We want a folding six-rotor transport drone for people who take tools, samples and spares to places with no road. It has to lift 16 kg. Ready to fly with its battery but no load it should weigh 22 kg, so that two people can carry it. Without a load it should hover for about 22 minutes and draw about 2,500 W, which is what our charging plan assumes. With the full load I'd like 10 minutes. Our chargers are for 12-cell lithium packs, 44.4 V nominal, so stay with those.

It travels in a van. Folded, with blades and battery on, it must fit a bay 1.25 m square and 800 mm high. One person opens and folds it by hand, without tools. Open, with the blades turning, it must stay inside a 2.7 m circle, because that's our landing pad. The cargo frame already exists: it hangs on four 6 mm pins at the corners of an 84 x 204 mm rectangle, long side across the craft, and reaches up to 330 mm below them. The drone has to stand on the ground over it. The battery is changed between flights with the load still on, again without tools.

It lives outdoors, in dust and light rain, and gets set down hard on rough ground. A broken blade or a whole arm should be replaceable at base with ordinary hand tools. We plan 300 a year. It's a mid-priced product: cost matters, but not before getting the load there. Processes and suppliers are up to you.

The designer's answer:

**What six rotors must lift**

I start from a mass tally, because everything hangs on it. Centre body 2.6 kg, inner arms 1.3, side frames and legs 3.1, outer arms with motors 8.3, rotors 3.8 and battery carrier 5.9 make 25.0 kg. Leads add about 0.7 kg. That is already over the 22 kg asked. I size for the real figure: 41.7 kg loaded, or 68 N per rotor in hover (41.7 x 9.81 / 6).

Rotors of 762 mm on an 860 mm radius stand 860 mm apart, so neighbouring discs clear by 98 mm and the tips sweep 2,482 mm. Rotors of 686 mm would leave 174 mm between discs, but take a ninth more ideal power, and hover time is short already. The controllers hold the rotors to 4,400 rpm, where they pull no harder than the smaller ones would at 5,400.

The ideal power is 68 N x 7.8 m/s = 530 W per rotor, 3.2 kW in all. With blade, motor and controller losses I expect about 5.4 kW. Loaded hover should need about 3,200 rpm; at 4,400 rpm thrust grows with the square of speed, to about 130 N per rotor. That is my flight load case. For landing I take three times the weight, about 310 N per leg.

**Folding six arms into one hexagon**

An arm hinged at the body's edge, 130 mm out, is about 790 mm long to the end of its pod. Turned through 120° it still ends 733 mm from the centre, 1.47 m across. So I put the hinge 512 mm out. The outer arm is then 407 mm long to its nose, and lies along one side of a hexagon whose sides are 512 mm.

A rigid propeller laid along the folded arm would reach 678 mm from the centre and overrun the bay. Each blade therefore pivots 48 mm from the shaft, and both swing in along the arm. Folded, the craft measures about 1,070 x 1,130 mm.

**Locking the fold by hand**

Two 6061 fittings are bonded to the 40 x 37 mm carbon tubes and share a 5 mm coiled pin, 18 mm beside the axis. A tongue opposite takes shear and twist. A knurled collar on M52 x 2 pulls the faces together: seven turns free it, then it slides clear, 41 mm in all. A greased O-ring resists unwinding. An over-centre latch would be quicker, but it clamps on one side and adds pivots to every arm.

About 8 N m by hand gives an estimated 1.4 kN on the faces. They would tip open at roughly 34 N m (1.4 kN x 24.5 mm), and one edge starts to part well before that. Loaded hover puts 24 N m there (68 N x 0.348 m) and full thrust 45 N m, so beyond its clamping force the collar itself takes the load. If it unwinds, the arm folds in flight, so a hand-released spring pawl must lock it. The model below doesn't have this pawl yet, and can't be released without it. Its grip on the collar has to be worked out: a tooth of 5° gives back 0.03 mm of thread (2 mm x 5 / 360), while 1.4 kN stretches the collar by only about 0.002 mm. Such teeth would stop the unwinding but lose the clamping force. This joint needs a cyclic test. Folded arms are held only by friction in the pin, about 2 N m. Each has 2.0 kg about 0.3 m out, so it swings open at a third of g (2 / (2.0 x 0.3) = 3.3 m/s²), and a van can brake harder. A strap must hold them on the road; it isn't in the model yet.

**Arm roots and the path of the load**

At the root clamp's outer edge, full thrust gives at most 96 N m (130 N x 0.739 m), or 57 MPa in the tube. Split 6063 clamps lie between two 2 mm carbon plates 50 mm apart. In aluminium the lower plate could have its canopy tabs bent from the sheet, but the pair would weigh about 0.3 kg more. So six small aluminium tabs are bonded under its edge. A glass ply on both faces of the plates must keep the carbon from corroding the aluminium; the model doesn't specify it yet.

The load doesn't hang on the centre body, because the battery occupies that space. Four hangers sit under two 16 mm square rails, 204 mm apart to suit the cargo frame. Braces carry the rails to the legs, and the legs hang from side beams strapped to the arms. Each hanger takes 39 N, which bends the rail to about 20 MPa at its screw holes. The legs are 22 x 1.5 mm tube. On level ground a hard landing gives 102 MPa at the knee (310 N x 0.152 m / 464 mm³) and about 120 MPa at the bolt hole above it, without help from the braces. On rough ground two legs may take it all, which doubles this to about 240 MPa, close to the yield of 6061-T6 (about 275 MPa). The braces' share has to be worked out, and if it is too small the legs need a thicker wall.

**Turning the rotors**

The motors are direct-drive outrunners wound for 150 rpm/V, which gives 6,660 rpm unloaded at 44.4 V. Hover at 900 W and 3,200 rpm needs at most 2.7 N m, against 4 N m lasting. Full speed needs at most 5.1 N m, against 7.5 N m for seconds. A 12 mm shaft runs in two sealed 6001 bearings; the lower one takes the thrust and the upper one floats on a wave spring.

Three rotors turn each way, so their torques cancel. The blades are glass-filled nylon, held between a 7075 yoke and bridge. An M8 bolt clamps a steel sleeve there, so the blade can still turn however tight the bolt is. Each blade pulls with an estimated 1.6 kN at full speed.

**A battery that comes out over the load**

The 12-cell, 22 Ah pack sits in a sheet-metal carrier that slides forward in acetal guides on top of the rails, clear of the cargo frame. A pack on the upper deck would put the main leads beside the compass. Two latch blocks stop the carrier, and a 4 mm spring plunger drops in. The plug is pushed in by hand afterwards, so its contacts don't carry the carrier's weight.

**Wiring through a moving joint**

Loaded hover draws about 120 A. The controllers are limited to 75 A each, 450 A in all, under the plug's 480 A peak. Two 12 AWG leads and a signal lead run inside each arm, through a 25 mm way at the fold, with a coil of slack in the inner tube. They turn up in the pod's nose into a finned controller housing under the motor. 
A shorted arm lead would overheat in about 0.6 s at 500 A ((115 x 3.3 mm²)² / 500²). So each arm has a 100 A fuse under the power board, which carries 75 A at three quarters of its rating and must open within 0.1 s at 500 A. A blown one is changed with the board, through the hatch. Whether it opens before the battery's own board cuts off all six motors needs a bench test.

Pulling the plug isolates the craft on the ground, and in flight the motors are stopped by radio. But whoever has just pushed the plug in still stands near the blades. A hand-held stop switch with its own radio link therefore works a gate in the throttle lines, on the power board. The gate is shut at power-up and is opened only when everyone is clear of the blades. A press shuts it again, in flight too, and the craft would then fall. So the hand switch must have a guard over its button, which is lifted before a press. Losing the link leaves the gate as it is, so that this can't stop the motors in flight; after landing, the flight radio alone then keeps them off, and the manual must say so. The gate needs a bench test with the link jammed.

**Making 300 a year**

Clamps, motor mounts and controller housings repeat 6 or 12 times per craft, so extrusion dies pay. So do moulds for blades, caps and noses, which need draft and even walls. The canopy is needed only once per craft and is vacuum formed, with 3 to 5° of draft on its skirt. The two carbon plates are routed; the other sheet parts are laser cut, and bent where needed; fittings are turned and milled. Carbon tubes, slotted beams, bearings, windings, controllers, connectors and battery are bought.

**Assembly and repair**

Motors and arms are built first, each arm with its leads. The centre body goes together round the power board with its clamp bolts loose. Each arm slides in, takes a locating screw through the upper plate, and is clamped. The body is then strapped to the landing gear. To change an arm, the canopy comes off, the arm is unplugged through a hatch in the upper plate, and its clamp, locating screw and strap are undone. For the two forward arms the avionics plate has to come off first.

**Check against the brief**

- 16 kg payload: to be tested. The sums give about 1.9 times hover thrust.
- 22 kg empty: missed, 25.0 kg plus leads, or about 13 kg for each of two people. The outer arms and rotors (12.1 kg) and the battery (5.3 kg) are the main cause. Carbon legs must come first, moulded with their bends and proved in hard landings; the model still has aluminium ones. They save only about 0.35 kg; would the buyer accept 25.5 kg?
- 22 minutes and 2,500 W empty: missed, about 20 minutes at 2,550 W (88% of 977 Wh). With carbon legs it would reach just under 21, at about 2,500 W; 22 needs another 1.1 kg off, which still has to be found.
- 10 minutes loaded: missed, about 9.6 at 5.4 kW; carbon legs would give about 9.7, and only the further 1.1 kg off would just give 10. A rougher estimate of 9 kW would leave under 6 minutes and take the motors to at most 4.5 N m, which is over their lasting rating. A thrust stand comes first.
- 44.4 V pack: met, 12 cells of 3.7 V.
- Folded bay: met, about 1,070 x 1,130 mm, and 726 mm high, but the strap for the road is still missing.
- 2.7 m circle: met, 2,482 mm.
- Folding by hand: missed, as long as nothing locks the collars. It needs no tools, but 8 N m on a 56 mm collar takes a strong grip, which is to be tested.
- Cargo frame: met on level ground, 6.1 mm holes at 84 x 204 mm, 368 mm up, which leaves 38 mm under a 330 mm frame. How much of that a hard landing takes has to be worked out.
- Battery change without tools, load on: met, plug and plunger are pulled by hand, and the carrier slides out 44 mm above the cargo pins.
- Blade or arm change with hand tools: met, with 2 to 6 mm hex keys, a 7 mm spanner and a torque wrench.
- Rain, dust and hard landings: to be tested, once the legs' sum for rough ground is settled.
- Cost: not costed; parts and tooling must be priced for 300 a year before release.

Blade flutter also needs an overspeed run, with the nylon moist.

design.py (build123d, millimetres) builds the pieces and their assembly, and ends with product, the parts list, where each made piece names the folder of its shop programs. Its other words: bodies: what moves as one, the first standing still; joins: how the copies of a body hold; joints: a tree, each at 0 in the pose drawn; stops: copies that meet at the end of a range; cables: drawn only; order: each copy with the way it comes from, and how far; show: about six seconds of the product at work; carries: the load of its use; yearly: how many are made in a year; spec: the ratings, loads, sizes and flows of such a product; drives: what moves each axis; tools: tool points with their payload; balances: it walks, flies, swims or balances. Part 1 of 3:

FILE: design.py
"""Six-rotor folding transport drone, 16 kg payload. x runs aft, the nose points to -x, the skids stand on z = 0."""
import math
from bisect import bisect
from functools import cache
from itertools import accumulate

from build123d import *


# ---------------------------------------------------------------- layout
ARM_Z = 600  # the arms' axes over the floor; heights of centre body and pods count from here
ARM_ANGLES = [30 + 60 * k for k in range(6)]
MOTOR_R, FOLD_R = 860, 512
TUBE_D, TUBE_BORE = 40, 37
CLEAR = {3: 3.4, 4: 4.5}  # clearance holes
PITCH = {3: 0.5, 4: 0.7, 6: 1.0, 8: 1.25}
CSK_D = 9  # countersink for ISO 10642 M4
CLINCH_HOLE = 4.2  # for a self-clinching nut M3
LEAD_IN = 0.8  # the chamfer of sockets and plugs
EDGE_BREAK = 0.3  # on both faces of the centre plates' cut edges; smaller sheet pieces are tumbled

# ---------------------------------------------------------------- centre body
PLATE_T, PLATE_GAP = 2, 50
ROOT_R, ROOT_L, ROOT_W, ROOT_SPLIT = 73, 48, 58, 0.3
ROOT_BOLTS = [(x, y) for x in (8, 40) for y in (-24.5, 24.5)]
# The bolts are tightened to 2 N m. A strut in each column takes their force to the saddle: its wall, its foot's place and its lean
ROOT_STRUT, ROOT_STRUT_Y, ROOT_STRUT_LEAN = 2, 21.5, 20
ROOT_SADDLE, ROOT_FILLET = 3, 1.2
ROOT_PIN, ROOT_PIN_HOLE = ROOT_L / 2, 4.05  # a screw through the upper plate and clamp enters the tube, and sets the arm's roll and radius
BELLY = [(-201, 0), (-201, 40), (-104, 126), (113, 126), (203, 51), (203, 0)]  # half of the lower plate
DECK = [(-152, 0), (-152, 40), (-91, 87), (-30, 122), (30, 122), (91, 87), (170, 42), (170, 0)]  # half of the upper plate
HATCH_D = 128  # the power board and the arms' plugs are reached and changed through it
STANDOFFS = [(x, s * y) for x, y in ((-142, 32), (-52, 92), (52, 92), (160, 32)) for s in (1, -1)]
TAB_W, TAB_END, TAB_FOOT = 16, 5, 10
# Canopy tabs: x and y on the skirt, the way it faces. In the middle of nose and tail the skirt dips 0.1 mm inward
TABS = [(-205.9, 0, 180, 8), (207.9, 0, 0, 8), *((x, s * 131, s * 90, 30) for s in (1, -1) for x in (-45, 72))]
LEAD_Y, LEAD_D, BUSHING_HOLE = 10, 8, 15  # the two battery leads, and the holes of their strain reliefs
# Their slack: the radius of their bends, the straight behind the plug, and the length of their half twist. Plugged or pulled, they bend on 4 diameters or more
LEAD_BEND, LEAD_TAIL, LEAD_TWIST = 33, 20, 55
BOARD_APOTHEM, BOARD_T, BOARD_SPACER = 52, 2, 20
BOARD_HOLES = [(52 * math.cos(math.radians(a)), 52 * math.sin(math.radians(a))) for a in (0, 120, 240)]
BOARD_TOP = -PLATE_GAP / 2 + BOARD_SPACER + BOARD_T
LEAD_HOLE, OUTLET_PIN, OUTLET_HOLE = 5.5, (40.2, 5.45), 3.8  # for 6 AWG; the pins of an XT90PW, along and across its arm, and their holes
FUSE, FUSE_AT = (11, 7, 5), (28, 5.5)  # one under the board for each arm, before its outlet's live pin
SIGNAL_Y, SIGNAL_AT, FEED_AT = 16, (19, 0), (27, 13)  # arm signal sockets; the controller's socket; the avionics outlet
SHELF = [(-88, 0), (-88, 14), (-44, 70), (-30, 70), (-13, 50), (-13, 0)]  # half of the avionics plate
AVIONICS_HOLES, AVIONICS_LIFT = [(-82, 0), (-37, 64), (-37, -64)], 10
TAPE_T, CONTROLLER_X, POWER_MODULE_X, SATELLITE_X, RECEIVER_AT = 2, -44, 120, -118, (-36, 37)
STOP_RECEIVER_AT, STOP_AT = (-36, -37), (6, -33)  # the stop switch's receiver, and its socket on the power board
SATELLITE_R, SATELLITE_HOLES, SATELLITE_LIFT = 25, [(-147, 0), (-94, 16), (-94, -16)], 30  # the compass stands high in the nose, where the twisted leads' level field is 4 uT in loaded hover
LAMP_X, LAMP_HOLE = 180, 8

# ---------------------------------------------------------------- fold: z along the arm from the joint's faces
SOCKET_D, SOCKET_FLOOR, FOLD_BORE, FOLD_MOUTH = 40.2, 15, 25, 2  # the cable way's mouths are rounded
INNER_L, INNER_D, OUTER_L, OUTER_D = 62, 44, 70, 46
SPIGOT_D, SHOULDER = 49, 13
THREAD_D, THREAD_PITCH, THREAD_FROM, THREAD_TO = 52, 2, -24, -12
PIN_Y, PIN_D, PIN_L, FOLD_ANGLE = 18, 5, 20, 122
# A friction hinge: an ISO 8750 coiled pin stays in the outer knuckles, and turns in the middle one with about 2 N m
PIN_FITTED, PIN_HELD, PIN_TURNING = 5.05, 4.98, 5.02
KNUCKLE_OUT, KNUCKLE_MID, KNUCKLE_TOP = 5, 5, PIN_L / 2
KNUCKLE_ROOM, RELIEF_Y, RELIEF_DEPTH = 11.7, 9.5, 10.5  # the floor of the middle knuckle's room stops the fold
TONGUE_W, TONGUE_LEAD, FOLD_PLAY = 8, 0.8, 0.1
COLLAR_D, COLLAR_HALF = 56, 25
DRAG_Z, DRAG_BORE, DRAG_CORD, DRAG_GROOVE, COLLAR_LIP = 19, 43.5, 1.5, 2, 46.15  # a greased O-ring under the collar's lip keeps it from unwinding
RING_D, RING_L, RING_SEAT = 50, 4, 44
COLLAR_TRAVEL = OUTER_L - RING_L - COLLAR_HALF
INNER_SCREW, OUTER_SCREW = -54, 33

# ---------------------------------------------------------------- pod: x outward from the motor's axis
TUBE_END, BUNG_X, BUNG_T, BUNG_D = 26, 4, 8, 38  # a foam bung round the leads keeps rain out of the tube
ARM_LEAD_D, SIGNAL_D, ARM_LEAD_Y = 4.5, 2, 3.5
MOUNT_FROM, MOUNT_TO, WALL_FROM, WALL_TO = -60, 42, -47, 35
MOUNT_RING, MOUNT_BORE, MOUNT_W, MOUNT_KNEE, MOUNT_TOP = 44, 40.05, 57, 20, 54
TUNNEL_W, TUNNEL_FLOOR, MOUNT_SLIT = 45, 27, 2
PINCH_X, PINCH_Z, PINCH_SEAT = (-12, 12), 23.5, 24.5
LOCATE_X = (-52, 20)
BASE_SCREWS = [(x, y) for x in (-27, 27) for y in (-25.5, 25.5)]
BASE_HOLE = 3.8  # wide, since the flanks close in as the ring is pinched
NOTCH_W, NOTCH_Y, NOTCH_TOP = 11, 22.3, 23
ESC_FROM, ESC_W, ESC_WALL, ESC_ROOF = -85, 44, 2, 49.5
ESC_FINS, ESC_FIN_STEP, ESC_FIN_T = 7, 6.5, 1.6
ESC_RIB = (7, 6)  # in both upper corners, for the screws
ESC_SCREWS, ESC_SCREW_Z, ESC_SCREW_SEAT = (-38, 0), ESC_ROOF - ESC_RIB[1] / 2, 25.5
ESC_BOARD_Z, PHASE_X, PHASE_Y, PHASE_SLOT = 32, -40, (-7, 0, 7), (8, 24, 3.2)
PHASE_D, GROMMET = 4.5, (14, 36)
# The motor's leads end in ring lugs on three posts of the speed controller, under a lid
POST_X, POST_Y, POST_D, POST_H, LUG_T, LUG_BARREL = -72, (-9.5, 0, 9.5), 7, 6, 0.8, (5.6, 8, 15)
HATCH_W, HATCH_TO, LID_TO, LID_T = 29, PHASE_X + 3.5, PHASE_X - GROMMET[0] / 2, 2
LID_SCREWS = [(-75, s * (ESC_W - ESC_RIB[0]) / 2) for s in (1, -1)]
CAP_L, CAP_W, CAP_H, CAP_Z, CAP_WALL, CABLE_NOTCH = 23, 42, 24, 37.5, 2, 18
NOSE_L, NOSE_SPIGOT = 17, 13
NOSE_BROW = [(20.5, -1), (19.5, 14), (11, NOSE_L)]  # height and reach of its top
NOSE_RAKE = [(5, NOSE_L), (3, 16.2), (-1, 12), (-4, 13.4), (-8, 11.8), (-12, 7.6), (-15, 9), (-30, 3)]  # height and reach of its face, with two grooves
NOSE_GROOVES = NOSE_RAKE[2::3]
NOSE_WALL, NOSE_BORE, NOSE_SLANT = 2, 36.4, 2.5  # NOSE_SLANT: the raked wall along the pull
NOSE_FILLET = NOSE_WALL / 2  # in the grooves and the inside corners
BASE_D, BASE_T, HUB_D, STATOR_BORE, STATOR_D = 100, 4, 34, 60, 96
STACK_Z, STACK_H, COIL_OUT = 62.5, 16, 3
BEARING_BORE, BEARING_D, BEARING_W, BEARING_Z = 12, 28, 8, (59.5, 74.5)
SPACER_D, RETAINER_T, SHAFT_HEAD, BELL_SEAT = 16, 3.5, 2.5, 12.5
WAVE_SPRING = (27.5, 22, 1)  # outside, bore and fitted height: it lifts the upper bearing's outer ring, which floats
BELL_D, BELL_BORE, BELL_Z, BELL_ROOF, BELL_TOP = 112, 108, 59, 83.5, 90
MAGNET_Z, MAGNET_H, MAGNET_BORE = 61.5, 18, 97.2
VENTS, VENT_Z, VENT_H, VENT_D, VENT_R = 16, 80.3, 2.5, 20, 59
# Propeller: z from the bell's top
PIVOT_R, ROOT_D, YOKE_T, YOKE_PAD, YOKE_POST, YOKE_BOSS = 48, 26, 7, 11, 23.5, 2
YOKE_SCREWS = [(x, y) for x in (-9, 9) for y in (-9, 9)]
BRIDGE_Z, BRIDGE_T, BOLT_D = 24, 4, 8
SLEEVE_D, SLEEVE_BORE, SLEEVE_L = 11.95, 8.2, BRIDGE_Z - YOKE_T  # each bolt, tightened to 18 N m, clamps a sleeve between bridge and yoke, and the blade turns on this
WASHER = (18, 12.1, 1)  # outside, bore and thickness
SPRING, SPRING_FREE, SPRING_FITTED = (25, 12.2, 0.7), 1.6, 1.35  # a disc spring under the bridge presses each blade with 330 N
BLADE_HUB_T = SLEEVE_L - 2 * WASHER[2] - SPRING_FITTED
BLADE_RIM_T = BLADE_HUB_T + WASHER[2]
BLADE_HUB_R, BLADE_RIM_R, BLADE_WEB = 9.2, 10.8, 5  # the groove between the root's hub and its rim, and the web that joins them
# Blade rows: distance from the pivot, width in plan, pitch angle, thickness
# The neck swells into the root: 24 MPa at most in loaded hover, 35 MPa at full speed
# The middle of the span is thick enough in torsion not to flutter when the nylon is moist
BLADE_ROWS = [(9, 20, 0, 13), (14, 21, 6, 10), (24, 25, 20, 7.5), (36, 29, 26, 6), (52, 31, 27, 5.4), (105, 33, 23, 5.3),
              (161, 30, 17.5, 4.9), (227, 24, 13, 4.1), (294, 18.5, 9.5, 2.8), (324, 16, 8.5, 2), (333, 11, 8, 1.5)]
# The section is a NACA 44 with a round nose, which grows out of an oval along the neck
# Section rows: share of the chord; share of the camber, of the aerofoil's thickness and of the oval's
BLADE_SECTION = [(0, 0, 0.1, 0.1), (0.03, 0.14, 0.47, 0.36), (0.11, 0.47, 0.8, 0.63), (0.25, 0.86, 0.99, 0.87), (0.43, 1, 0.95, 0.99),
                 (0.6, 0.89, 0.76, 0.98), (0.76, 0.64, 0.51, 0.85), (0.9, 0.31, 0.24, 0.56), (1, 0, 0, 0)]
BLADE_CAMBER, BLADE_NECK, BLADE_LAND, BLADE_FOLD = 0.04, (14, 40), 0.8, 126
# Four slots core the neck out from below, and leave ribs under a skin. Each: its place across the blade, and its outer end
BLADE_CORES, CORE_W, CORE_SKIN = [(7.2, 52), (2.4, 52), (-2.4, 42), (-7.2, 32)], 1.3, 2.5

# ---------------------------------------------------------------- side frames
FRAME_APOTHEM, BEAM, BEAM_Z, BEAM_GAP = 222, 20, 587, 33  # BEAM_GAP: from the hexagon's corner to a beam's end
FRAME_R = FRAME_APOTHEM / math.cos(math.radians(30))
BEAM_L = FRAME_R - 2 * BEAM_GAP
BLOCK_H, BLOCK_WALL, BLOCK_REACH, BLOCK_SCREW, BLOCK_NOSE, BLOCK_EAR = 26, 3, 56, 46, 9, 31
BLOCK_MOUNT = (15, -17, 6)  # a spare M4 thread in each outer face: along the beam, height, depth
STRAP_X, STRAP_W, STRAP_T, STRAP_SCREW, STRAP_EAR, STRAP_GAP, STRAP_TAP = -4, 8, 3, 26, 5, 0.5, 8

# ---------------------------------------------------------------- landing gear
LEG_D, LEG_WALL, LEG_BEND, LEG_ALONG = 22, 1.5, 55, 46
FOAM_D, FOAM_STRAIGHT = 42, 60
KNEE_Z, FOOT_X, SKID_Y, SKID_X = 480, 332, 283, 136
LEG_X = FRAME_APOTHEM / 2 + LEG_ALONG * math.cos(math.radians(30))
LEG_Y = FRAME_APOTHEM * math.cos(math.radians(30)) - LEG_ALONG / 2
LEG_TOP, SKID_Z = BEAM_Z - BEAM / 2, FOAM_D / 2
SOCKET_H, SOCKET_FLANGE, SOCKET_SCREW, SOCKET_BOLT, SOCKET_FLATS = 30, 4.5, 19, 19, 26
FITTING_D, FITTING_BORE, SOCKET_PLAY = 28, 22.1, 0.2
SKID_CLAMP_L, SKID_EAR, SKID_SCREW, SKID_SCREW_STEP, SKID_SLIT = 24, (10, 17.5), 14.2, 6, 2
EAR_FILLET, SCREW_SEAT = 2.7, 6  # the cutter's radius at a clamp's ears, and the spot face of an M3 head
SKID_SPIGOT = (18.7, 15, 70)
GUARD_D, GUARD_Z, GUARD_STEP = 20, 438, 34
GUARD_BEND = 44  # the tightest that this tube bears
BRACKET_Z, BRACKET_H, BRACKET_LID, BRACKET_FLATS = 505, 22, 3, 27
BRACE, BRACE_WALL, BRACE_Z, RAIL_Y = 16, 1.5, 400, 102
SADDLE_H, SADDLE_LOW, SADDLE_NECK, SADDLE_REACH, SADDLE_SCREW, SADDLE_EAR, SADDLE_GAP = 22, -8, 21, 20, 17, 5, 0.4
PLUG, PLUG_L, PLUG_SCREW, CRUSH_END, ACCESS_D = 12.7, 22, 17, 8, 7.5
CRUSH_SCREW_Y = 62
LEG_CORNERS = [Vector(LEG_X, LEG_Y, LEG_TOP), Vector(LEG_X, LEG_Y, KNEE_Z), Vector(FOOT_X, SKID_Y, SKID_Z), Vector(SKID_X, SKID_Y, SKID_Z)]
LEG_UP = (LEG_CORNERS[1] - LEG_CORNERS[2]).normalized()
BRACE_AT = LEG_CORNERS[1] - LEG_UP * ((KNEE_Z - BRACE_Z) / LEG_UP.Z)
BRACE_L, RAIL_L = 2 * (BRACE_AT.Y - SADDLE_REACH), 2 * BRACE_AT.X - BRACE
RAIL_TOP = BRACE_Z + BRACE / 2

# ---------------------------------------------------------------- carrier
GUIDE_L, GUIDE_W, GUIDE_H, GUIDE_FLOOR, GUIDE_PLAY = 180, 17, 10, 4, 0.3
GUIDE_FLARE, GUIDE_FLARE_ANGLE, GUIDE_SCREW, GUIDE_PILOT = 3, 30, 70, 2.8
HANGER_X, HANGER_T, HANGER_H, HANGER_FOOT, HANGER_PIN = 42, 10, 30, (20, 12), 6.1
HANGER_HEAD, HANGER_SCREW = (26, 7), 8.5  # two screws from inside the rail hold each hanger, metal to metal
TRAY_T, TRAY_HALF, TRAY_LIP, TRAY_SHOULDER, TRAY_TAIL, TRAY_EAR = 2, 97.5, 150, 94, 115, (79, 94.5)
RAMP_W, RAMP_L, RAMP_ANGLE = 12.5, 8, 22  # the ears' ends are bent down, and lift the plunger as the carrier comes home
TRAY_Z = RAIL_TOP + GUIDE_FLOOR
BOX_X, BOX_L, BOX_W, BOX_H, BOX_T = -15, 154, 182, 101, 1.5
BOX_SLOTS = [(x, y) for x in (-52, 52) for y in (-64, 64)]
BOX_WINDOW, BOX_SCREW_Y, BOX_SCREW_Z, BOX_FOOT = (-15, 54, 64, 43), 55, 9, (130, 13, 7)
BOX_VENT = (22, 28, 3)  # a slot over each front screw: height, length, width
HANDLE_X, HANDLE_SPAN, HANDLE_H, HANDLE_D = -50, 96, 35, 8
# The box is the battery's case: twelve pouch cells fill it, and their board and socket stand out through its aft wall
BATTERY_X, BATTERY, BATTERY_HEAD, HEAD_Z, HEAD_PLAY, PAD_T = -13, (146, 176, 92.5), (26, 84, 60), 25, 2, 5
SHIELD_T = 0.8  # a sheet on the pack's front, between the cells and the box's screws
CONNECTOR, CONNECTOR_Z, SOCKET_L, PLUG_DEPTH, PLUG_GRIP, CONTACT_D = (44, 22), 69, 8, 16, 28, 8  # a QS12 pair
LATCH_X, LATCH_Y, LATCH_L, LATCH_H, LATCH_SCREW, LATCH_LIFT = 106, 88, 24, 13, 7, 3
LATCH_SLOT, LATCH_LAG = (5.4, 5), 0.3  # long across the guides, for their play, and set aft, so that the pin drops before the stop

# ---------------------------------------------------------------- canopy
CANOPY_SHEET, CANOPY_WALL = 2.5, 1.7  # the sheet, and what forming leaves of it
SKIRT_Z = -29  # the canopy's lower edge
SKIRT_LEAN = 0.0004  # the skirt narrows by this share for each mm of height: 3 to 5 degrees of draft
# Ribs of one half, nose to tail: skirt x, y; height of the brow; waist x, y, z; edge of the roof x, y
CANOPY_RIBS = [
    (-206, 0, 2, -185, 0, 47, -127, 0),
    (-206, 26, 2, -182, 21, 46, -125, 20),
    (-201, 52.5, 14, -175, 37, 47, -120, 33),
    (-186, 65, 33, -163, 46, 51, -114, 41),
    (-168, 80, 37, -144, 58, 51, -106, 48),
    (-144, 100, 37, -119, 72, 49, -93, 55),
    (-120, 120, 30, -100, 89, 44, -76, 62),
    (-102, 135, 17, -86, 101, 42, -62, 67),
    (-92, 139, 15, -77, 105, 43, -54, 70),
    (-81, 137, 20, -68, 108, 45, -47, 72),
    (-68, 131, 35, -56, 109, 48, -37, 76),
    (-50, 131, 46, -42, 111, 52, -24, 81),
    (-10, 131, 48, -8, 114, 53, 2, 89),
    (35, 131, 46, 36, 115, 50, 38, 96),
    (70, 131, 39, 70, 116, 44, 72, 101),
    (102, 131, 19, 100, 120, 31, 104, 105),
    (121, 129, 23, 118, 120, 35, 120, 107),
    (133, 119, 33, 130, 113, 42, 130, 103),
    (151, 104, 35, 148, 100, 43, 146, 94),
    (175, 84, 35, 172, 81, 42, 168, 76),
    (199, 64, 29, 195, 61, 37, 190, 57),
    (208, 46, 27, 203, 44, 36, 197, 41),
    (208, 0, 27, 204, 0, 37, 198, 0),
]
ROOF_Z, ROOF_FALL, ROOF_ARCH, ROOF_CROWN = 76, 0.13, 0.00013, 0.0003
ROOF_MIDDLE, CANOPY_RINGS = 25, 40
# Arm ports of one side: distance along the arm, the arm's angle, the way the wall faces
FACET = math.degrees(math.atan2(6, 5))
PORTS = [(180.1, 150, 180 - FACET), (131, 90, 90), (188.2, 30, FACET)]
PORT_D, PORT_MOUTH = 50, 46

LOW, HIGH = (Align.CENTER, Align.CENTER, Align.MIN), (Align.CENTER, Align.CENTER, Align.MAX)
X, Y, Z = Vector(1, 0, 0), Vector(0, 1, 0), Vector(0, 0, 1)


# ================================================================ features
def polar(r, angle, z=0):
    return Vector(r * math.cos(math.radians(angle)), r * math.sin(math.radians(angle)), z)


def aim(at, z, x=None):
    """A place at a point, with its z (and x) along the given ways."""
    return Location(Plane(at, x_dir=x, z_dir=z))


def drill(d, depth, *places, point=False):
    """Holes from each place down its -z; point: they end in the drill's cone."""
    with Locations(*places):
        Cylinder(d / 2, depth, align=HIGH, mode=Mode.SUBTRACT)
        if point:
            with Locations(Pos(0, 0, -depth) * Rot(180, 0, 0)):
                Cone(d / 2, 0, d / 2 / math.tan(math.radians(59)), align=LOW, mode=Mode.SUBTRACT)


def tap(d, depth, *places):
    """Blind threads, drilled three pitches deeper."""
    drill(d - PITCH[d], depth + 3 * PITCH[d], *places, point=True)
    drill(d, depth, *places)


def outline(points, plane=Plane.XY, radius=0):
    with BuildSketch(plane) as sketch:
        Polygon(*points, align=None)
        if radius:
            fillet(sketch.vertices(), radius)
    return sketch.sketch


def turn(points, mode=Mode.ADD):
    """Revolves a profile of (radius, z) about z."""
    revolve(outline(points, Plane.XZ), Axis.Z, mode=mode)


def ring(outside, bore, z0, z1, edge=0.0):
    r, b = outside / 2, bore / 2
    turn([(b + edge, z0), (r - edge, z0), (r, z0 + edge), (r, z1 - edge), (r - edge, z1), (b + edge, z1), (b, z1 - edge), (b, z0 + edge)] if edge else [(b, z0), (r, z0), (r, z1), (b, z1)])


def both_halves(half):
    return [*half[1:-1], *((x, -y) for x, y in half[-2:0:-1])]


def flange(at, out, up, width, t, length, angle=90):
    """A bend of inner radius t and its flange, from a sheet's edge. at: on the face that becomes the outside."""
    a = math.radians(angle)
    on = lambda r, turned, run=0: (r * math.sin(turned) + run * math.cos(turned), 2 * t - r * math.cos(turned) + run * math.sin(turned))
    with BuildSketch(Plane(at, x_dir=out, z_dir=out.cross(up))) as side:
        with BuildLine():
            ThreePointArc(on(2 * t, 0), on(2 * t, a / 2), on(2 * t, a))
            Polyline(on(2 * t, a), on(2 * t, a, length), on(t, a, length), on(t, a))
            ThreePointArc(on(t, a), on(t, a / 2), on(t, 0))
            Line(on(t, 0), on(2 * t, 0))
        make_face()
    extrude(side.sketch, width / 2, both=True)


def lead_in(d, *places):
    """A chamfer at the mouth of a bore, from each place down its -z."""
    with Locations(*places):
        Cone(d / 2, d / 2 + LEAD_IN, LEAD_IN, align=HIGH, mode=Mode.SUBTRACT)


def bent_path(corners, radius):
    with BuildLine() as path:
        FilletPolyline(*corners, radius=radius)
    return path.wire()


def pipe(corners, radius, d, bore):
    with BuildSketch(Plane(corners[0], z_dir=corners[1] - corners[0])) as section:
        Circle(d / 2)
        Circle(bore / 2, mode=Mode.SUBTRACT)
    sweep(section.sketch, bent_path(corners, radius))


# ================================================================ centre body
def roof(x, y, curved=1):
    return Vector(x, y, ROOF_Z - ROOF_FALL * x - curved * (ROOF_ARCH * x * x + ROOF_CROWN * y * y))


def blended(points, u):
    """The point at u, 0 to 1, on the smooth curve that a polyline with its corners rounded off gives."""
    spans = len(points) - 2
    k = min(int(u * spans), spans - 1)
    t, (a, b, c) = u * spans - k, points[k:k + 3]
    first, last = a if k == 0 else (a + b) / 2, c if k == spans - 1 else (b + c) / 2
    return first * (1 - t) ** 2 + b * 2 * t * (1 - t) + last * t * t


@cache
def canopy_net():
    """The outer skin as rings of points at even steps, from the skirt's edge up to the middle of the roof."""
    ribs = []
    for x, y, brow, *rest in CANOPY_RIBS:
        skirt = [Vector(x * (1 - SKIRT_LEAN * z), y * (1 - SKIRT_LEAN * z), z) for z in (SKIRT_Z, brow - 8, brow + 1)]
        waist, edge = Vector(*rest[:3]), roof(*rest[3:])
        top = [roof(ROOF_MIDDLE + (edge.X - ROOF_MIDDLE) * f, edge.Y * f, f > 0.5) for f in (0.9, 0.7, 0.45)]
        ribs.append([*skirt, skirt[-1] + (waist - skirt[-1]) * 0.4, waist, waist + (edge - waist) * 0.65, edge, *top])
    ribs += [[Vector(p.X, -p.Y, p.Z) for p in rib] for rib in ribs[-2:0:-1]]
    fine = [[blended(rib, k / 200) for rib in ribs] for k in range(201)]
    run = [0, *accumulate(sum((q - p).length for p, q in zip(a, b)) for a, b in zip(fine, fine[1:]))]
    rings = []
    for step in (run[-1] * k / (CANOPY_RINGS - 1) for k in range(CANOPY_RINGS)):
        i = min(bisect(run, step), 200) - 1
        ring = [blended(rib, (i + (step - run[i]) / (run[i + 1] - run[i])) / 200) for rib in ribs]
        rings.append([a + (b - a) * f for a, b in zip(ring, ring[1:] + ring[:1]) for f in (0.25, 0.75)])
    return rings


@cache
def canopy_body(wall=0.0):
    """The solid under the outer skin, or under the skin that lies a wall further in."""
    net, wires = canopy_net(), []
    for k, ring in enumerate(net):
        points = []
        for i, p in enumerate(ring):
            along = (ring[(i + 1) % len(ring)] - p).normalized() + (p - ring[i - 1]).normalized()
            up = (net[min(k + 1, len(net) - 1)][i] - net[max(k - 1, 0)][i]).normalized()
            inward = along.cross(up).normalized()
            if k == 0:
                inward = Vector(inward.X, inward.Y, 0).normalized()
            if k == len(net) - 1:
                inward = Vector(-ROOF_FALL, 0, -1).normalized()
            points.append(p + inward * wall)
        wires.append(Wire([Edge.make_spline(points, periodic=True, parameters=list(range(len(points) + 1)))]))
    return Solid.make_loft(wires)


def on_skirt(x, y, facing, z=0):
    """The place on the canopy's outer skin over a point of its plan, with z out of the wall and y up it."""
    out = polar(1, facing)
    lean = out.dot(Vector(x, y)) * SKIRT_LEAN
    return aim(Vector(x, y, z) - out * lean * z, out + Z * lean, Z.cross(out))


def port_places():
    return [on_skirt(*tuple(polar(r, s * angle))[:2], s * facing) for s in (1, -1) for r, angle, facing in PORTS]


def tab_layout(x, y, facing, rise):
    """A canopy tab under the lower plate: where its bend starts, its angle, and its screw's place on the skirt."""
    out = polar(1, facing)
    lean = math.atan(out.dot(Vector(x, y)) * SKIRT_LEAN)
    centre_z = -PLATE_GAP / 2  # of the bend, whose foot lies under the plate
    wall = on_skirt(x, y, facing, centre_z).position - out * ((CANOPY_WALL + 2 * PLATE_T) / math.cos(lean))
    screw_z = centre_z + (2 * PLATE_T + CANOPY_WALL) * math.sin(lean) + rise * math.cos(lean)
    return Vector(wall.X, wall.Y, 0), 90 + math.degrees(lean), on_skirt(x, y, facing, screw_z)


def port_outline():
    with BuildSketch() as port:
        Circle(PORT_D / 2)
        Rectangle(PORT_MOUTH, 40, align=(Align.CENTER, Align.MAX))
    return port.sketch


@cache
def make_canopy():
    outer, inner = (canopy_body(wall).faces().sort_by(Axis.Z) for wall in (0, CANOPY_WALL))
    with BuildPart() as canopy:
        add(Solid(Shell([*outer[1:], *inner[1:], Face(outer[0].outer_wire(), [inner[0].outer_wire()])])))
        # The ports are open below, so that the canopy lifts off over the arms
        extrude([face for place in port_places() for face in (place * port_outline()).faces()], 6, both=True, mode=Mode.SUBTRACT)
        drill(CLEAR[3], 6, *(tab_layout(*tab)[2] * Pos(0, 0, 2) for tab in TABS))
    return canopy.part


@cache
def make_port_trim():
    r = PORT_D / 2
    with BuildPart() as trim:
        turn([(r - 1.5, -CANOPY_WALL), (r, -CANOPY_WALL), (r, 0), (r + 4, 0), (r + 4, 0.8), (r + 3, 1.6), (r - 0.7, 1.6), (r - 1.5, 0.8)])
        with Locations((0, -20, 0)):
            Box(PORT_MOUTH - 0.4, 40, 10, mode=Mode.SUBTRACT)
        with Locations((0, -35, 0)):
            Box(80, 40, 10, mode=Mode.SUBTRACT)
        with Locations((0, -25, 0)):
            Box(80, 40, 5, align=HIGH, mode=Mode.SUBTRACT)
    return trim.part


def root_bolt_points():
    return [tuple((Rot(0, 0, a) * Pos(ROOT_R + x, y)).position)[:2] for a in ARM_ANGLES for x, y in ROOT_BOLTS]


def root_pin_points():
    return [tuple(polar(ROOT_R + ROOT_PIN, a))[:2] for a in ARM_ANGLES]


def lower_plate_holes():
    """Holes of the lower plate by diameter."""
    return {CLEAR[4]: root_bolt_points(), CLEAR[3]: STANDOFFS + BOARD_HOLES, LAMP_HOLE: [(LAMP_X, 0)], BUSHING_HOLE: [(0, LEAD_Y), (0, -LEAD_Y)]}


def lower_plate_flat():
    """The plate, out to where its tabs' bends start."""
    with BuildSketch() as flat:
        add(outline(both_halves(BELLY), radius=8))
        for tab in TABS:
            with Locations(Pos(tab_layout(*tab)[0]) * Rot(0, 0, tab[2])):
                Rectangle(6, TAB_W, align=(Align.MAX, Align.CENTER))
        with Locations((-160, 0), (135, 0)), GridLocations(10, 0, 4, 1):  # drains and vents
            SlotOverall(44, 4, rotation=90, mode=Mode.SUBTRACT)
    return flat.sketch


@cache
def make_lower_plate():
    with BuildPart() as plate:
        extrude(lower_plate_flat(), PLATE_T, dir=Z)
        for d, points in lower_plate_holes().items():
            drill(d, PLATE_T, *((x, y, PLATE_T) for x, y in points))
    return plate.part


def tab_place(tab):
    """Where a canopy tab's bend starts, under the lower plate's edge; x points outward."""
    return Pos(0, 0, -PLATE_GAP / 2 - 2 * PLATE_T) * Pos(tab_layout(*tab)[0]) * Rot(0, 0, tab[2])


def canopy_tab(tab):
    _, angle, screw = tab_layout(*tab)
    with BuildPart() as piece:
        Box(TAB_FOOT, TAB_W, PLATE_T, align=(Align.MAX, Align.CENTER, Align.MIN))
        flange(Vector(), X, Z, TAB_W, PLATE_T, tab[3] + TAB_END, angle)
        drill(CLINCH_HOLE, 6, tab_place(tab).inverse() * screw)
    return piece.part


@cache
def make_end_tab():
    return canopy_tab(TABS[1])


@cache
def make_side_tab():
    return canopy_tab(TABS[2])


def upper_plate_flat():
    with BuildSketch() as flat:
        add(outline(both_halves(DECK), radius=8))
        Circle(HATCH_D / 2, mode=Mode.SUBTRACT)
    return flat.sketch


@cache
def make_upper_plate():
    with BuildPart() as plate:
        extrude(upper_plate_flat(), PLATE_T, dir=Z)
        drill(CLEAR[4], PLATE_T, *((x, y, PLATE_T) for x, y in root_bolt_points() + root_pin_points()))
        drill(CLEAR[3], PLATE_T, *((x, y, PLATE_T) for x, y in STANDOFFS + AVIONICS_HOLES + SATELLITE_HOLES))
    return plate.part


@cache
def make_avionics_plate():
    with BuildPart() as plate:
        with BuildSketch():
            add(outline(both_halves(SHELF), radius=6))
            with Locations(*AVIONICS_HOLES):
                Circle(CLEAR[3] / 2, mode=Mode.SUBTRACT)
        extrude(amount=PLATE_T)
    return plate.part


@cache
def make_satellite_plate():
    with BuildPart() as plate:
        with BuildSketch() as plan:
            with Locations((SATELLITE_X, 0)):
                Circle(SATELLITE_R)
            with Locations(*SATELLITE_HOLES):
                Circle(6)
            fillet(plan.vertices().filter_by(lambda v: abs(math.hypot(v.X - SATELLITE_X, v.Y) - SATELLITE_R) < 0.01 and abs(v.Y) > 1), 5)
            with Locations(*SATELLITE_HOLES):
                Circle(CLEAR[3] / 2, mode=Mode.SUBTRACT)
        extrude(amount=PLATE_T)
    return plate.part


def root_clamp_section():
    """Half a clamp, seen along the tube: a saddle, a foot and two hollow, strutted columns for the bolts."""
    high, r = PLATE_GAP / 2, TUBE_D / 2
    with BuildSketch() as hollow:
        with Locations((0, -high / 2 - 0.5)):
            Rectangle(ROOT_W - 4, high - 5)
        Circle(r + ROOT_SADDLE, mode=Mode.SUBTRACT)
        Rectangle(20, 2 * high, mode=Mode.SUBTRACT)
        with Locations(*(Pos(s * ROOT_STRUT_Y, -high) * Rot(0, 0, s * ROOT_STRUT_LEAN) for s in (1, -1))):
            Rectangle(ROOT_STRUT, 2 * high, mode=Mode.SUBTRACT)
        fillet(hollow.vertices(), ROOT_FILLET)
    with BuildSketch() as section:
        with Locations((0, -(high + ROOT_SPLIT) / 2)):
            RectangleRounded(ROOT_W, high - ROOT_SPLIT, 0.8)
        Circle(r, mode=Mode.SUBTRACT)
        add(hollow.sketch, mode=Mode.SUBTRACT)
    return section.sketch


@cache
def make_root_clamp():
    with BuildPart() as clamp:
        extrude(Plane.YZ * root_clamp_section(), ROOT_L / 2, both=True)
        drill(CLEAR[4], PLATE_GAP / 2, *((x - ROOT_L / 2, y, 0) for x, y in ROOT_BOLTS))
        drill(4, PLATE_GAP / 2, (ROOT_PIN - ROOT_L / 2, 0, 0))
    return clamp.part


@cache
def make_power_board():
    with BuildPart() as board:
        with BuildSketch():
            RegularPolygon(BOARD_APOTHEM, 6, major_radius=False)
            with Locations(*BOARD_HOLES):
                Circle(1.6, mode=Mode.SUBTRACT)
            with Locations((0, LEAD_Y), (0, -LEAD_Y)):
                Circle(LEAD_HOLE / 2, mode=Mode.SUBTRACT)
            with PolarLocations(OUTLET_PIN[0], len(ARM_ANGLES), ARM_ANGLES[0]), GridLocations(0, 2 * OUTLET_PIN[1], 1, 2):
                Circle(OUTLET_HOLE / 2, mode=Mode.SUBTRACT)
        extrude(amount=BOARD_T)
    return board.part


# ================================================================ arms
# The M3 screws that pin the tubes: z and side. The tubes come with all their holes drilled in one jig, which clocks fold and pod to the root.
# Each fitting is set on a pin through its hole, and the thread is then run on through the tube's wall
MOTOR_ON_TUBE = MOTOR_R - FOLD_R - SOCKET_FLOOR
INNER_PINS = [(FOLD_R + INNER_SCREW - ROOT_R, 1)]
OUTER_PINS = [(z, s) for z in (OUTER_SCREW - SOCKET_FLOOR, *(MOTOR_ON_TUBE + x for x in LOCATE_X)) for s in (1, -1)]


def arm_tube(length, holes, root_pin=False):
    with BuildPart() as tube:
        ring(TUBE_D, TUBE_BORE, 0, length, 0.5)
        drill(3, 4, *(aim((0, side * (TUBE_D / 2 + 1), z), Y * side) for z, side in holes))
        if root_pin:
            drill(ROOT_PIN_HOLE, 4, aim((-TUBE_D / 2 - 1, 0, ROOT_PIN), -X))
    return tube.part


@cache
def make_inner_tube():
    return arm_tube(FOLD_R - SOCKET_FLOOR - ROOT_R, INNER_PINS, root_pin=True)


@cache
def make_outer_tube():
    return arm_tube(MOTOR_ON_TUBE + TUBE_END, OUTER_PINS)


@cache
def make_arm_bung():
    with BuildPart() as bung:
        with BuildSketch():
            Circle(BUNG_D / 2)
            SlotCenterToCenter(2 * ARM_LEAD_Y, ARM_LEAD_D, rotation=90, mode=Mode.SUBTRACT)
        extrude(amount=BUNG_T)
    return bung.part


def round_mouths(fitting):
    fillet(fitting.edges().filter_by(GeomType.CIRCLE).filter_by(lambda edge: abs(edge.radius - FOLD_BORE / 2) < 0.01), FOLD_MOUTH)


def inner_fitting_profile():
    """Outside and inside, as (radius, z) from the tube's end to the knuckles."""
    r, t, s, mouth = INNER_D / 2, THREAD_D / 2, SPIGOT_D / 2, FOLD_BORE / 2 + FOLD_MOUTH + 0.2
    return ([(r - 0.5, -INNER_L), (r, -INNER_L + 0.5), (r, THREAD_FROM), (t - 1.3, THREAD_FROM), (t, THREAD_FROM + 1.3), (t, THREAD_TO - 1.5), (s, THREAD_TO), (s, KNUCKLE_OUT - 0.5), (s - 0.5, KNUCKLE_OUT)],
            [(SOCKET_D / 2 + 0.5, -INNER_L), (SOCKET_D / 2, -INNER_L + 0.5), (SOCKET_D / 2, -SOCKET_FLOOR), (FOLD_BORE / 2, -SOCKET_FLOOR), (FOLD_BORE / 2, 0), (mouth, 0), (mouth, KNUCKLE_OUT)])


def outer_fitting_profile():
    """Outside and inside, as (radius, z) from the knuckle to the tube's end."""
    r, s, seat = OUTER_D / 2, SPIGOT_D / 2, RING_SEAT / 2
    return ([(s - 0.5, -KNUCKLE_OUT), (s, -KNUCKLE_OUT + 0.5), (s, SHOULDER), (r, SHOULDER), (r, OUTER_L - RING_L), (seat, OUTER_L - RING_L), (seat, OUTER_L - 0.4), (seat - 0.4, OUTER_L)],
            [(FOLD_BORE / 2, -KNUCKLE_OUT), (FOLD_BORE / 2, SOCKET_FLOOR), (SOCKET_D / 2, SOCKET_FLOOR), (SOCKET_D / 2, OUTER_L - 0.5), (SOCKET_D / 2 + 0.5, OUTER_L)])


@cache
def make_inner_fitting():
    outside, inside = inner_fitting_profile()
    gap, knuckle_y = KNUCKLE_MID + FOLD_PLAY, PIN_Y - KNUCKLE_OUT
    with BuildPart() as fitting:
        turn(outside + inside[::-1])
        round_mouths(fitting)
        with BuildSketch() as face:
            Circle(THREAD_D / 2)
            with Locations(*((s * (gap + KNUCKLE_TOP) / 2, knuckle_y + 10) for s in (1, -1))):
                Rectangle(KNUCKLE_TOP - gap, 20, mode=Mode.SUBTRACT)
        extrude(face.sketch, KNUCKLE_OUT, mode=Mode.SUBTRACT)
        with BuildSketch() as recesses:  # flats at the pin's ends, and the tongue's slot
            with Locations(*((s * (KNUCKLE_TOP + 10), knuckle_y + 10) for s in (1, -1))):
                RectangleRounded(20, 20, 2.6)
            with Locations((0, -18)):
                Rectangle(TONGUE_W + FOLD_PLAY, 20)
        extrude(recesses.sketch, KNUCKLE_OUT + 0.5, dir=-Z, mode=Mode.SUBTRACT)
        with Locations((0, 18, 0)):
            Box(2 * gap, 20, KNUCKLE_ROOM, align=HIGH, mode=Mode.SUBTRACT)
        drill(PIN_HELD, 2 * KNUCKLE_TOP, aim((KNUCKLE_TOP, PIN_Y, 0), X))
        drill(3, 4, aim((0, INNER_D / 2 + 1, INNER_SCREW), Y))
    return fitting.part


@cache
def make_outer_fitting():
    outside, inside = outer_fitting_profile()
    lead = TONGUE_LEAD * math.sqrt(2)
    with BuildPart() as fitting:
        turn(outside + inside[::-1])
        round_mouths(fitting)
        turn([(r, DRAG_Z + s * DRAG_GROOVE / 2) for r, s in ((DRAG_BORE / 2, -1), (OUTER_D, -1), (OUTER_D, 1), (DRAG_BORE / 2, 1))], Mode.SUBTRACT)
        with BuildSketch() as face:
            Circle(THREAD_D / 2)
            with Locations((0, 18)):
                Rectangle(2 * KNUCKLE_MID, 20, mode=Mode.SUBTRACT)
            with Locations((0, -18)):
                Rectangle(TONGUE_W, 20, mode=Mode.SUBTRACT)
        extrude(face.sketch, KNUCKLE_OUT, dir=-Z, mode=Mode.SUBTRACT)
        with Locations(*((s * (KNUCKLE_MID + 10), RELIEF_Y + 10, 0) for s in (1, -1))):  # room for the other fitting's knuckles
            Box(20, 20, RELIEF_DEPTH, align=LOW, mode=Mode.SUBTRACT)
        with Locations(*(Pos(s * TONGUE_W / 2, -18, -KNUCKLE_OUT) * Rot(0, 45, 0) for s in (1, -1))):  # the tongue's lead-in
            Box(lead, 20, lead, mode=Mode.SUBTRACT)
        drill(PIN_TURNING, 2 * KNUCKLE_MID, aim((KNUCKLE_MID, PIN_Y, 0), X))
        drill(3, 5, *(aim((0, s * (OUTER_D / 2 + 1), OUTER_SCREW), Y * s) for s in (1, -1)))
    return fitting.part


def collar_profile():
    """Outside and inside, as (radius, z) from the mouth to the neck."""
    r, t, s, lip, h = COLLAR_D / 2, THREAD_D / 2, SPIGOT_D / 2 + 0.1, COLLAR_LIP / 2, COLLAR_HALF
    return ([(r - 0.5, -h), (r, -h + 0.5), (r, 12), (25, 18), (25, h - 0.5), (24.5, h)],
            [(t + 0.3, -h), (t, -h + 0.3), (t, THREAD_TO + 1), (t + 0.3, THREAD_TO + 1), (t + 0.3, THREAD_TO + 5), (s, THREAD_TO + 5), (s, SHOULDER), (lip + 0.4, SHOULDER), (lip, SHOULDER + 1.1), (lip, h)])


@cache
def make_lock_collar():
    # Its grip is knurled, and its thread and shoulder are greased
    outside, inside = collar_profile()
    with BuildPart() as collar:
        turn(outside + inside[::-1])
    return collar.part


def stop_ring_profile():
    """Outside and inside, from the face that goes on first."""
    r, b = RING_D / 2, RING_SEAT / 2 + 0.03
    return [(r - 0.3, 0), (r, 0.3), (r, RING_L)], [(b + 0.3, 0), (b, 0.3), (b, RING_L)]


@cache
def make_stop_ring():
    outside, inside = stop_ring_profile()
    with BuildPart() as stop:
        turn(outside + inside[::-1])
    return stop.part


# ================================================================ pods
def mount_section(bore=MOUNT_BORE):
    """Seen along the tube: a ring under a channel for the speed controller."""
    r, half = MOUNT_RING / 2, MOUNT_W / 2
    start = tuple(polar(r, 10))[:2]
    with BuildSketch() as section:
        Circle(r)
        Polygon(start, (half, MOUNT_KNEE), (half, MOUNT_TOP), (-half, MOUNT_TOP), (-half, MOUNT_KNEE), (-start[0], start[1]), align=None)
        with Locations((0, TUNNEL_FLOOR + 20)):
            RectangleRounded(TUNNEL_W, 40, 0.5, mode=Mode.SUBTRACT)
        Circle(bore / 2, mode=Mode.SUBTRACT)
    return section.sketch


def mount_notches(side):
    """Room for the heads of the motor's screws in one flank."""
    with BuildSketch(Plane((0, side * NOTCH_Y, NOTCH_TOP - 15), x_dir=X, z_dir=Y * side)) as notches, Locations(*((x, 0) for x, _ in BASE_SCREWS[::2])):
        RectangleRounded(NOTCH_W, 30, 2.2)
    return notches.sketch


@cache
def make_motor_mount():
    half = MOUNT_W / 2
    with BuildPart() as mount:
        with BuildSketch(Plane.YZ.offset(MOUNT_FROM)) as section:
            add(mount_section())
            with Locations((0, TUNNEL_FLOOR)):
                Rectangle(MOUNT_SLIT, 30, mode=Mode.SUBTRACT)
        extrude(section.sketch, MOUNT_TO - MOUNT_FROM, dir=X)
        with BuildSketch(Plane.YZ.offset(WALL_FROM), Plane.YZ.offset(MOUNT_TO)) as ends:
            Rectangle(120, 120)
            Circle(MOUNT_RING / 2, mode=Mode.SUBTRACT)
        inner_end, outer_end = ends.sketch.faces().sort_by(Axis.X)
        extrude(inner_end, WALL_FROM - MOUNT_FROM, dir=-X, mode=Mode.SUBTRACT)
        extrude(outer_end, MOUNT_TO - WALL_TO, dir=-X, mode=Mode.SUBTRACT)
        for side in (1, -1):
            extrude(mount_notches(side), 10, dir=Y * side, mode=Mode.SUBTRACT)
        lead_in(MOUNT_BORE, aim((MOUNT_TO, 0, 0), X))
        drill(BASE_HOLE, MOUNT_TOP - NOTCH_TOP, *((x, y, MOUNT_TOP) for x, y in BASE_SCREWS))
        drill(CLEAR[3], MOUNT_W, *(aim((x, half, PINCH_Z), Y) for x in PINCH_X))
        drill(9, half - PINCH_SEAT, *(aim((x, s * half, PINCH_Z), Y * s) for x in PINCH_X for s in (1, -1)))
        drill(CLEAR[3], half - TUNNEL_W / 2, *(aim((x, -half, ESC_SCREW_Z), -Y) for x in ESC_SCREWS))
        drill(6.5, half - ESC_SCREW_SEAT, *(aim((x, -half, ESC_SCREW_Z), -Y) for x in ESC_SCREWS))
        drill(3, 4, *(aim((x, s * (MOUNT_RING / 2 + 1), 0), Y * s) for x in LOCATE_X for s in (1, -1)))
    return mount.part


def esc_section():
    """A finned tube with two grooves for the board and two ribs for its screws."""
    high, inside = ESC_ROOF - TUNNEL_FLOOR, ESC_W - 2 * ESC_WALL
    with BuildSketch() as section:
        with Locations((0, TUNNEL_FLOOR + high / 2)):
            RectangleRounded(ESC_W, high, 1)
            RectangleRounded(inside, high - 2 * ESC_WALL, 0.5, mode=Mode.SUBTRACT)
        with Locations((0, ESC_ROOF + 1.5)), GridLocations(ESC_FIN_STEP, 0, ESC_FINS, 1):
            SlotOverall(5, ESC_FIN_T, rotation=90)
        with Locations((0, ESC_BOARD_Z + 0.9)), GridLocations(inside - 1.5, 3.2, 2, 2):
            Rectangle(1.5, 1.4)
        with Locations((0, ESC_SCREW_Z)), GridLocations(ESC_W - ESC_RIB[0], 0, 2, 1):
            RectangleRounded(*ESC_RIB, 1)
    return section.sketch


def esc_hatch():
    """The way to the posts through the roof, open at the inner end."""
    with BuildSketch() as hatch, Locations((HATCH_TO, 0)):
        RectangleRounded(HATCH_TO - ESC_FROM + 10, HATCH_W, 3.2, align=(Align.MAX, Align.CENTER))
    return hatch.sketch


FINS_FROM = PHASE_X + GROMMET[0] / 2 + 0.5


@cache
def make_esc_housing():
    with BuildPart() as housing:
        extrude(Plane.YZ.offset(ESC_FROM) * esc_section(), WALL_TO - ESC_FROM, dir=X)
        with Locations((FINS_FROM, 0, ESC_ROOF)):  # the seat of lid and grommet
            Box(FINS_FROM - ESC_FROM, ESC_W, 10, align=(Align.MAX, Align.CENTER, Align.MIN), mode=Mode.SUBTRACT)
        extrude(Pos(0, 0, ESC_ROOF) * esc_hatch(), ESC_WALL, dir=-Z, mode=Mode.SUBTRACT)
        drill(3, ESC_RIB[0], *(aim((x, -ESC_W / 2, ESC_SCREW_Z), -Y) for x in ESC_SCREWS))
        drill(3, ESC_RIB[1], *((x, y, ESC_ROOF) for x, y in LID_SCREWS))
    return housing.part


@cache
def make_esc_lid():
    with BuildPart() as lid:
        with BuildSketch():
            with Locations(((ESC_FROM + LID_TO) / 2, 0)):
                RectangleRounded(LID_TO - ESC_FROM, ESC_W - 0.4, 1)
            with Locations(*LID_SCREWS):
                Circle(CLEAR[3] / 2, mode=Mode.SUBTRACT)
        extrude(amount=LID_T)
    return lid.part


@cache
def make_phase_grommet():
    # It lines the phase leads' way through the motor's flange, and shuts the gap down to the housing's roof
    with BuildPart() as grommet:
        with BuildSketch():
            RectangleRounded(*GROMMET, 1)
        extrude(amount=MOUNT_TOP - ESC_ROOF)
        with BuildSketch():
            RectangleRounded(PHASE_SLOT[0] - 0.2, PHASE_SLOT[1] - 0.2, PHASE_SLOT[2])
        extrude(amount=MOUNT_TOP + BASE_T - ESC_ROOF)
        drill(PHASE_D + 0.1, MOUNT_TOP + BASE_T - ESC_ROOF, *(aim((0, y, 0), -Z) for y in PHASE_Y))
    return grommet.part


def drafted(w, h, r, z0, z1, draft=1.0, at=(0, 0), mode=Mode.ADD):
    """A rounded block from z0, narrowing toward z1 by its draft."""
    less = abs(z1 - z0) * math.tan(math.radians(draft))
    sections = []
    for z, cut in ((z0, 0), (z1, less)):
        with BuildSketch(Plane.XY.offset(z)) as section, Locations(at):
            RectangleRounded(w - 2 * cut, h - 2 * cut, max(r - cut, 0.3))
        sections.append(section.sketch)
    loft(sections, ruled=True, mode=mode)


def esc_cap_body(wall=0):
    with BuildPart() as block:
        drafted(CAP_W - 2 * wall, CAP_H - 2 * wall, 3 - 0.6 * wall, 0, CAP_L - wall, 2)
        fillet(block.edges().group_by(Axis.Z)[-1], 1.5 - 0.35 * wall)
    return block.part


@cache
def make_esc_cap():
    with BuildPart() as cap:
        add(esc_cap_body())
        add(esc_cap_body(CAP_WALL), mode=Mode.SUBTRACT)
        drafted(CABLE_NOTCH, 10, 1, 0, 17, 1.5, (0, -CAP_H / 2), Mode.SUBTRACT)  # way for the leads, and a drain
        for side in (1, -1):  # tongues that centre it in the housing
            drafted(1.1, 3.4, 0.3, 0, -3, 1, (side * (ESC_W / 2 - ESC_WALL - 0.65), 4.2))
    return cap.part


def in_groove(corner):
    return any(abs(corner.X - height) < 0.01 for height, _ in NOSE_GROOVES)


def nose_body():
    """The pod's nose, z outward and y up: a round plug with a flat top, raked back below."""
    r = MOUNT_RING / 2
    with BuildPart() as nose:
        Cone(r, r - NOSE_L * math.tan(math.radians(4)), NOSE_L, align=LOW)
        with BuildSketch(Plane.YZ) as side:
            Polygon((NOSE_RAKE[-1][0], NOSE_BROW[0][1]), *NOSE_BROW, *NOSE_RAKE, align=None)
            fillet(side.vertices().filter_by(in_groove), NOSE_FILLET)
        extrude(side.sketch, MOUNT_RING, both=True, mode=Mode.INTERSECT)
    return nose.part


def nose_hollow():
    """The room for the leads' turn. It follows the face a wall behind it, with every corner rounded."""
    r, depth = NOSE_BORE / 2, NOSE_SPIGOT + NOSE_L
    face = [(y, z - (NOSE_WALL if z == NOSE_L else NOSE_SLANT)) for y, z in NOSE_BROW[1:] + NOSE_RAKE]
    with BuildPart() as hollow:
        with Locations((0, 0, -NOSE_SPIGOT)):
            Cone(r, r - depth * math.tan(math.radians(1.5)), depth, align=LOW)
        with BuildSketch(Plane.YZ) as side:
            Polygon((face[-1][0], -depth), (face[0][0], -depth), *face, align=None)
            fillet(side.vertices().filter_by(lambda corner: not in_groove(corner)), NOSE_WALL)
            fillet(side.vertices().filter_by(in_groove), NOSE_FILLET + NOSE_WALL)
        extrude(side.sketch, MOUNT_RING, both=True, mode=Mode.INTERSECT)
        fillet(hollow.faces().filter_by(GeomType.CONE).edges().filter_by(lambda edge: edge.bounding_box().min.Z > 0), NOSE_FILLET)
    return hollow.part


def nose_notch():
    """The leads' way up to the speed controller."""
    with BuildPart() as notch:
        drafted(CABLE_NOTCH + 1, 20, 2, -NOSE_SPIGOT, 10, 1.5, (0, 20))
        fillet(notch.edges().group_by(Axis.Z)[-1], NOSE_FILLET)
    return notch.part

@cache
def make_pod_nose():
    r = MOUNT_BORE / 2 - 0.05
    with BuildPart() as nose:
        add(nose_body())
        with Locations((0, 0, -NOSE_SPIGOT)):
            Cone(r - 0.15, r, NOSE_SPIGOT, align=LOW)
        fillet(nose.edges().filter_by(GeomType.CIRCLE).filter_by(lambda edge: abs(edge.radius - r) < 0.01), LEAD_IN)  # the spigot's root lies in the mount's lead-in
        add(nose_hollow(), mode=Mode.SUBTRACT)
        add(nose_notch(), mode=Mode.SUBTRACT)
    return nose.part


def base_profile():
    """Outside and inside of the motor base as turned, from its underside up."""
    low, high = BEARING_Z
    seat, top = STATOR_BORE / 2 - 0.02, STACK_Z + STACK_H
    step, floor, spring = BEARING_D / 2 - 1.5, MOUNT_TOP + BASE_T, high - WAVE_SPRING[2]
    b, slip = BEARING_D / 2 - 0.01, BEARING_D / 2 + 0.005  # seats for two 6001: N7 below, where the thrust bears, and H7 above
    return ([(BASE_D / 2 - 0.5, MOUNT_TOP), (BASE_D / 2, MOUNT_TOP + 0.5), (BASE_D / 2, floor), (seat + 2, floor), (seat + 2, STACK_Z), (seat, STACK_Z), (seat, top - 0.5), (seat - 0.5, top),
             (HUB_D / 2, top), (HUB_D / 2, high + BEARING_W - 0.5), (HUB_D / 2 - 0.5, high + BEARING_W)],
            [(b + 0.5, MOUNT_TOP), (b, MOUNT_TOP + 0.5), (b, low + BEARING_W), (step, low + BEARING_W), (step, spring), (slip, spring), (slip, high + BEARING_W - 0.5), (slip + 0.5, high + BEARING_W)])


def base_windows():
    """Air ways between the hub's spokes, and round the flange; the phase leads rise through one of these."""
    with BuildSketch() as windows:
        with PolarLocations(0, 6):
            add(arc_slot(22.5, 13, 9))
        with PolarLocations(0, 4):
            add(arc_slot(40.5, 21, 9))
    return windows.sketch


def arc_slot(r, half_angle, width):
    with BuildSketch() as slot:
        SlotArc(Edge.make_circle(r, start_angle=-half_angle, end_angle=half_angle), width)
    return slot.sketch


@cache
def make_motor_base():
    outside, inside = base_profile()
    with BuildPart() as base:
        turn(outside + inside[::-1])
        extrude(Pos(0, 0, MOUNT_TOP) * base_windows(), STACK_Z + STACK_H - MOUNT_TOP, dir=Z, mode=Mode.SUBTRACT)
        drill(3, BASE_T, *((x, y, MOUNT_TOP + BASE_T) for x, y in BASE_SCREWS))
    return base.part


def bell_profile():
    """Outside and inside of the bell, from its rim up."""
    r, b, seat = BELL_D / 2, BELL_BORE / 2 + 0.03, MAGNET_Z + MAGNET_H
    return ([(r - 0.4, BELL_Z), (r, BELL_Z + 0.4), (r, BELL_TOP - 6), (r - 2, BELL_TOP - 4), (21, BELL_TOP - 1), (20, BELL_TOP)],
            [(b + 0.4, BELL_Z), (b, BELL_Z + 0.4), (b, seat), (r - 3, seat), (r - 3, BELL_ROOF), (BELL_SEAT / 2, BELL_ROOF), (BELL_SEAT / 2, BELL_TOP - 0.3), (BELL_SEAT / 2 + 0.3, BELL_TOP)])


@cache
def make_motor_bell():
    outside, inside = bell_profile()
    with BuildPart() as bell:
        turn(outside + inside[::-1])
        with Locations((0, 0, VENT_Z)), PolarLocations(VENT_R, VENTS):
            Cylinder(VENT_D / 2, VENT_H, align=LOW, mode=Mode.SUBTRACT)
        drill(3, BELL_TOP - BELL_ROOF, *((x, y, BELL_TOP) for x, y in YOKE_SCREWS))
    return bell.part


SHAFT_END, SHAFT_TAP = BEARING_Z[0] + 0.3, 9


def shaft_profile():
    r, seat, head = BEARING_BORE / 2 - 0.005, BELL_SEAT / 2 + 0.02, SPACER_D / 2 - 0.02  # g6: it slides through two 6001, whose inner rings are clamped; pressed into the bell
    return [(r - 0.4, SHAFT_END), (r, SHAFT_END + 0.4), (r, BELL_ROOF), (seat, BELL_ROOF + 0.5), (seat, BELL_TOP), (head, BELL_TOP), (head, BELL_TOP + SHAFT_HEAD - 0.4), (head - 0.4, BELL_TOP + SHAFT_HEAD)]


@cache
def make_motor_shaft():
    with BuildPart() as shaft:
        turn([(0, SHAFT_END), *shaft_profile(), (0, BELL_TOP + SHAFT_HEAD)])
        tap(4, SHAFT_TAP, aim((0, 0, SHAFT_END), -Z))
    return shaft.part


SPACER_L, SPACER_BORE = BEARING_Z[1] - BEARING_Z[0] - BEARING_W, 12.2


@cache
def make_bearing_spacer():
    with BuildPart() as spacer:
        ring(SPACER_D, SPACER_BORE, 0, SPACER_L)
    return spacer.part


@cache
def make_shaft_retainer():
    with BuildPart() as retainer:
        Cylinder(SPACER_D / 2, RETAINER_T, align=HIGH)
        CounterSinkHole(CLEAR[4] / 2, CSK_D / 2, RETAINER_T, 90)
    return retainer.part


# ================================================================ propellers
def dog_bone(waist):
    with BuildSketch() as bone:
        Rectangle(waist, 2 * PIVOT_R)
        with Locations((0, PIVOT_R), (0, -PIVOT_R)):
            Circle(ROOT_D / 2)
        fillet(bone.vertices().filter_by(lambda v: abs(abs(v.X) - waist / 2) < 0.01), 8)
    return bone.sketch


@cache
def make_propeller_yoke():
    pivots = [(0, s * PIVOT_R, YOKE_T) for s in (1, -1)]
    with BuildPart() as yoke:
        with BuildSketch() as plan:
            add(dog_bone(20))
            Polygon((15, 15), (10, 25), (-10, 25), (-15, 15), (-15, -15), (-10, -25), (10, -25), (15, -15), align=None)
            fillet(plan.vertices().filter_by(lambda v: abs(v.Y) < 26), 8)
        extrude(amount=YOKE_T)
        with BuildSketch():
            RectangleRounded(28, 28, 5)
        extrude(amount=YOKE_PAD)
        with BuildSketch():
            Circle(3.5)
            with Locations((0, 27), (0, -27)):
                RectangleRounded(15, 7, 3)
        extrude(amount=YOKE_POST)
        with Locations(*((x, y, 0) for x, y, _ in pivots)):
            Cylinder(7, YOKE_BOSS, align=HIGH)
        drill(BOLT_D, YOKE_T + YOKE_BOSS, *pivots)
        drill(CLEAR[3], YOKE_PAD, *((x, y, YOKE_PAD) for x, y in YOKE_SCREWS))
        drill(SPACER_D, SHAFT_HEAD + 0.5, aim((0, 0, 0), -Z))  # centres on the shaft's head
    return yoke.part


@cache
def make_propeller_bridge():
    with BuildPart() as bridge:
        with BuildSketch():
            add(dog_bone(18))
            with Locations((0, 19), (0, -19)):
                SlotOverall(25, 7, rotation=90, mode=Mode.SUBTRACT)
            Circle(2.25, mode=Mode.SUBTRACT)
        extrude(amount=BRIDGE_T)
        drill(SLEEVE_BORE, BRIDGE_T, *((0, s * PIVOT_R, BRIDGE_T) for s in (1, -1)))
    return bridge.part


@cache
def make_blade_sleeve():
    with BuildPart() as sleeve:
        turn([(SLEEVE_BORE / 2, 0), *sleeve_profile(), (SLEEVE_BORE / 2, SLEEVE_L)])
    return sleeve.part


def sleeve_profile():
    r = SLEEVE_D / 2
    return [(r - 0.15, 0), (r, 0.4), (r, SLEEVE_L - 0.4), (r - 0.15, SLEEVE_L)]
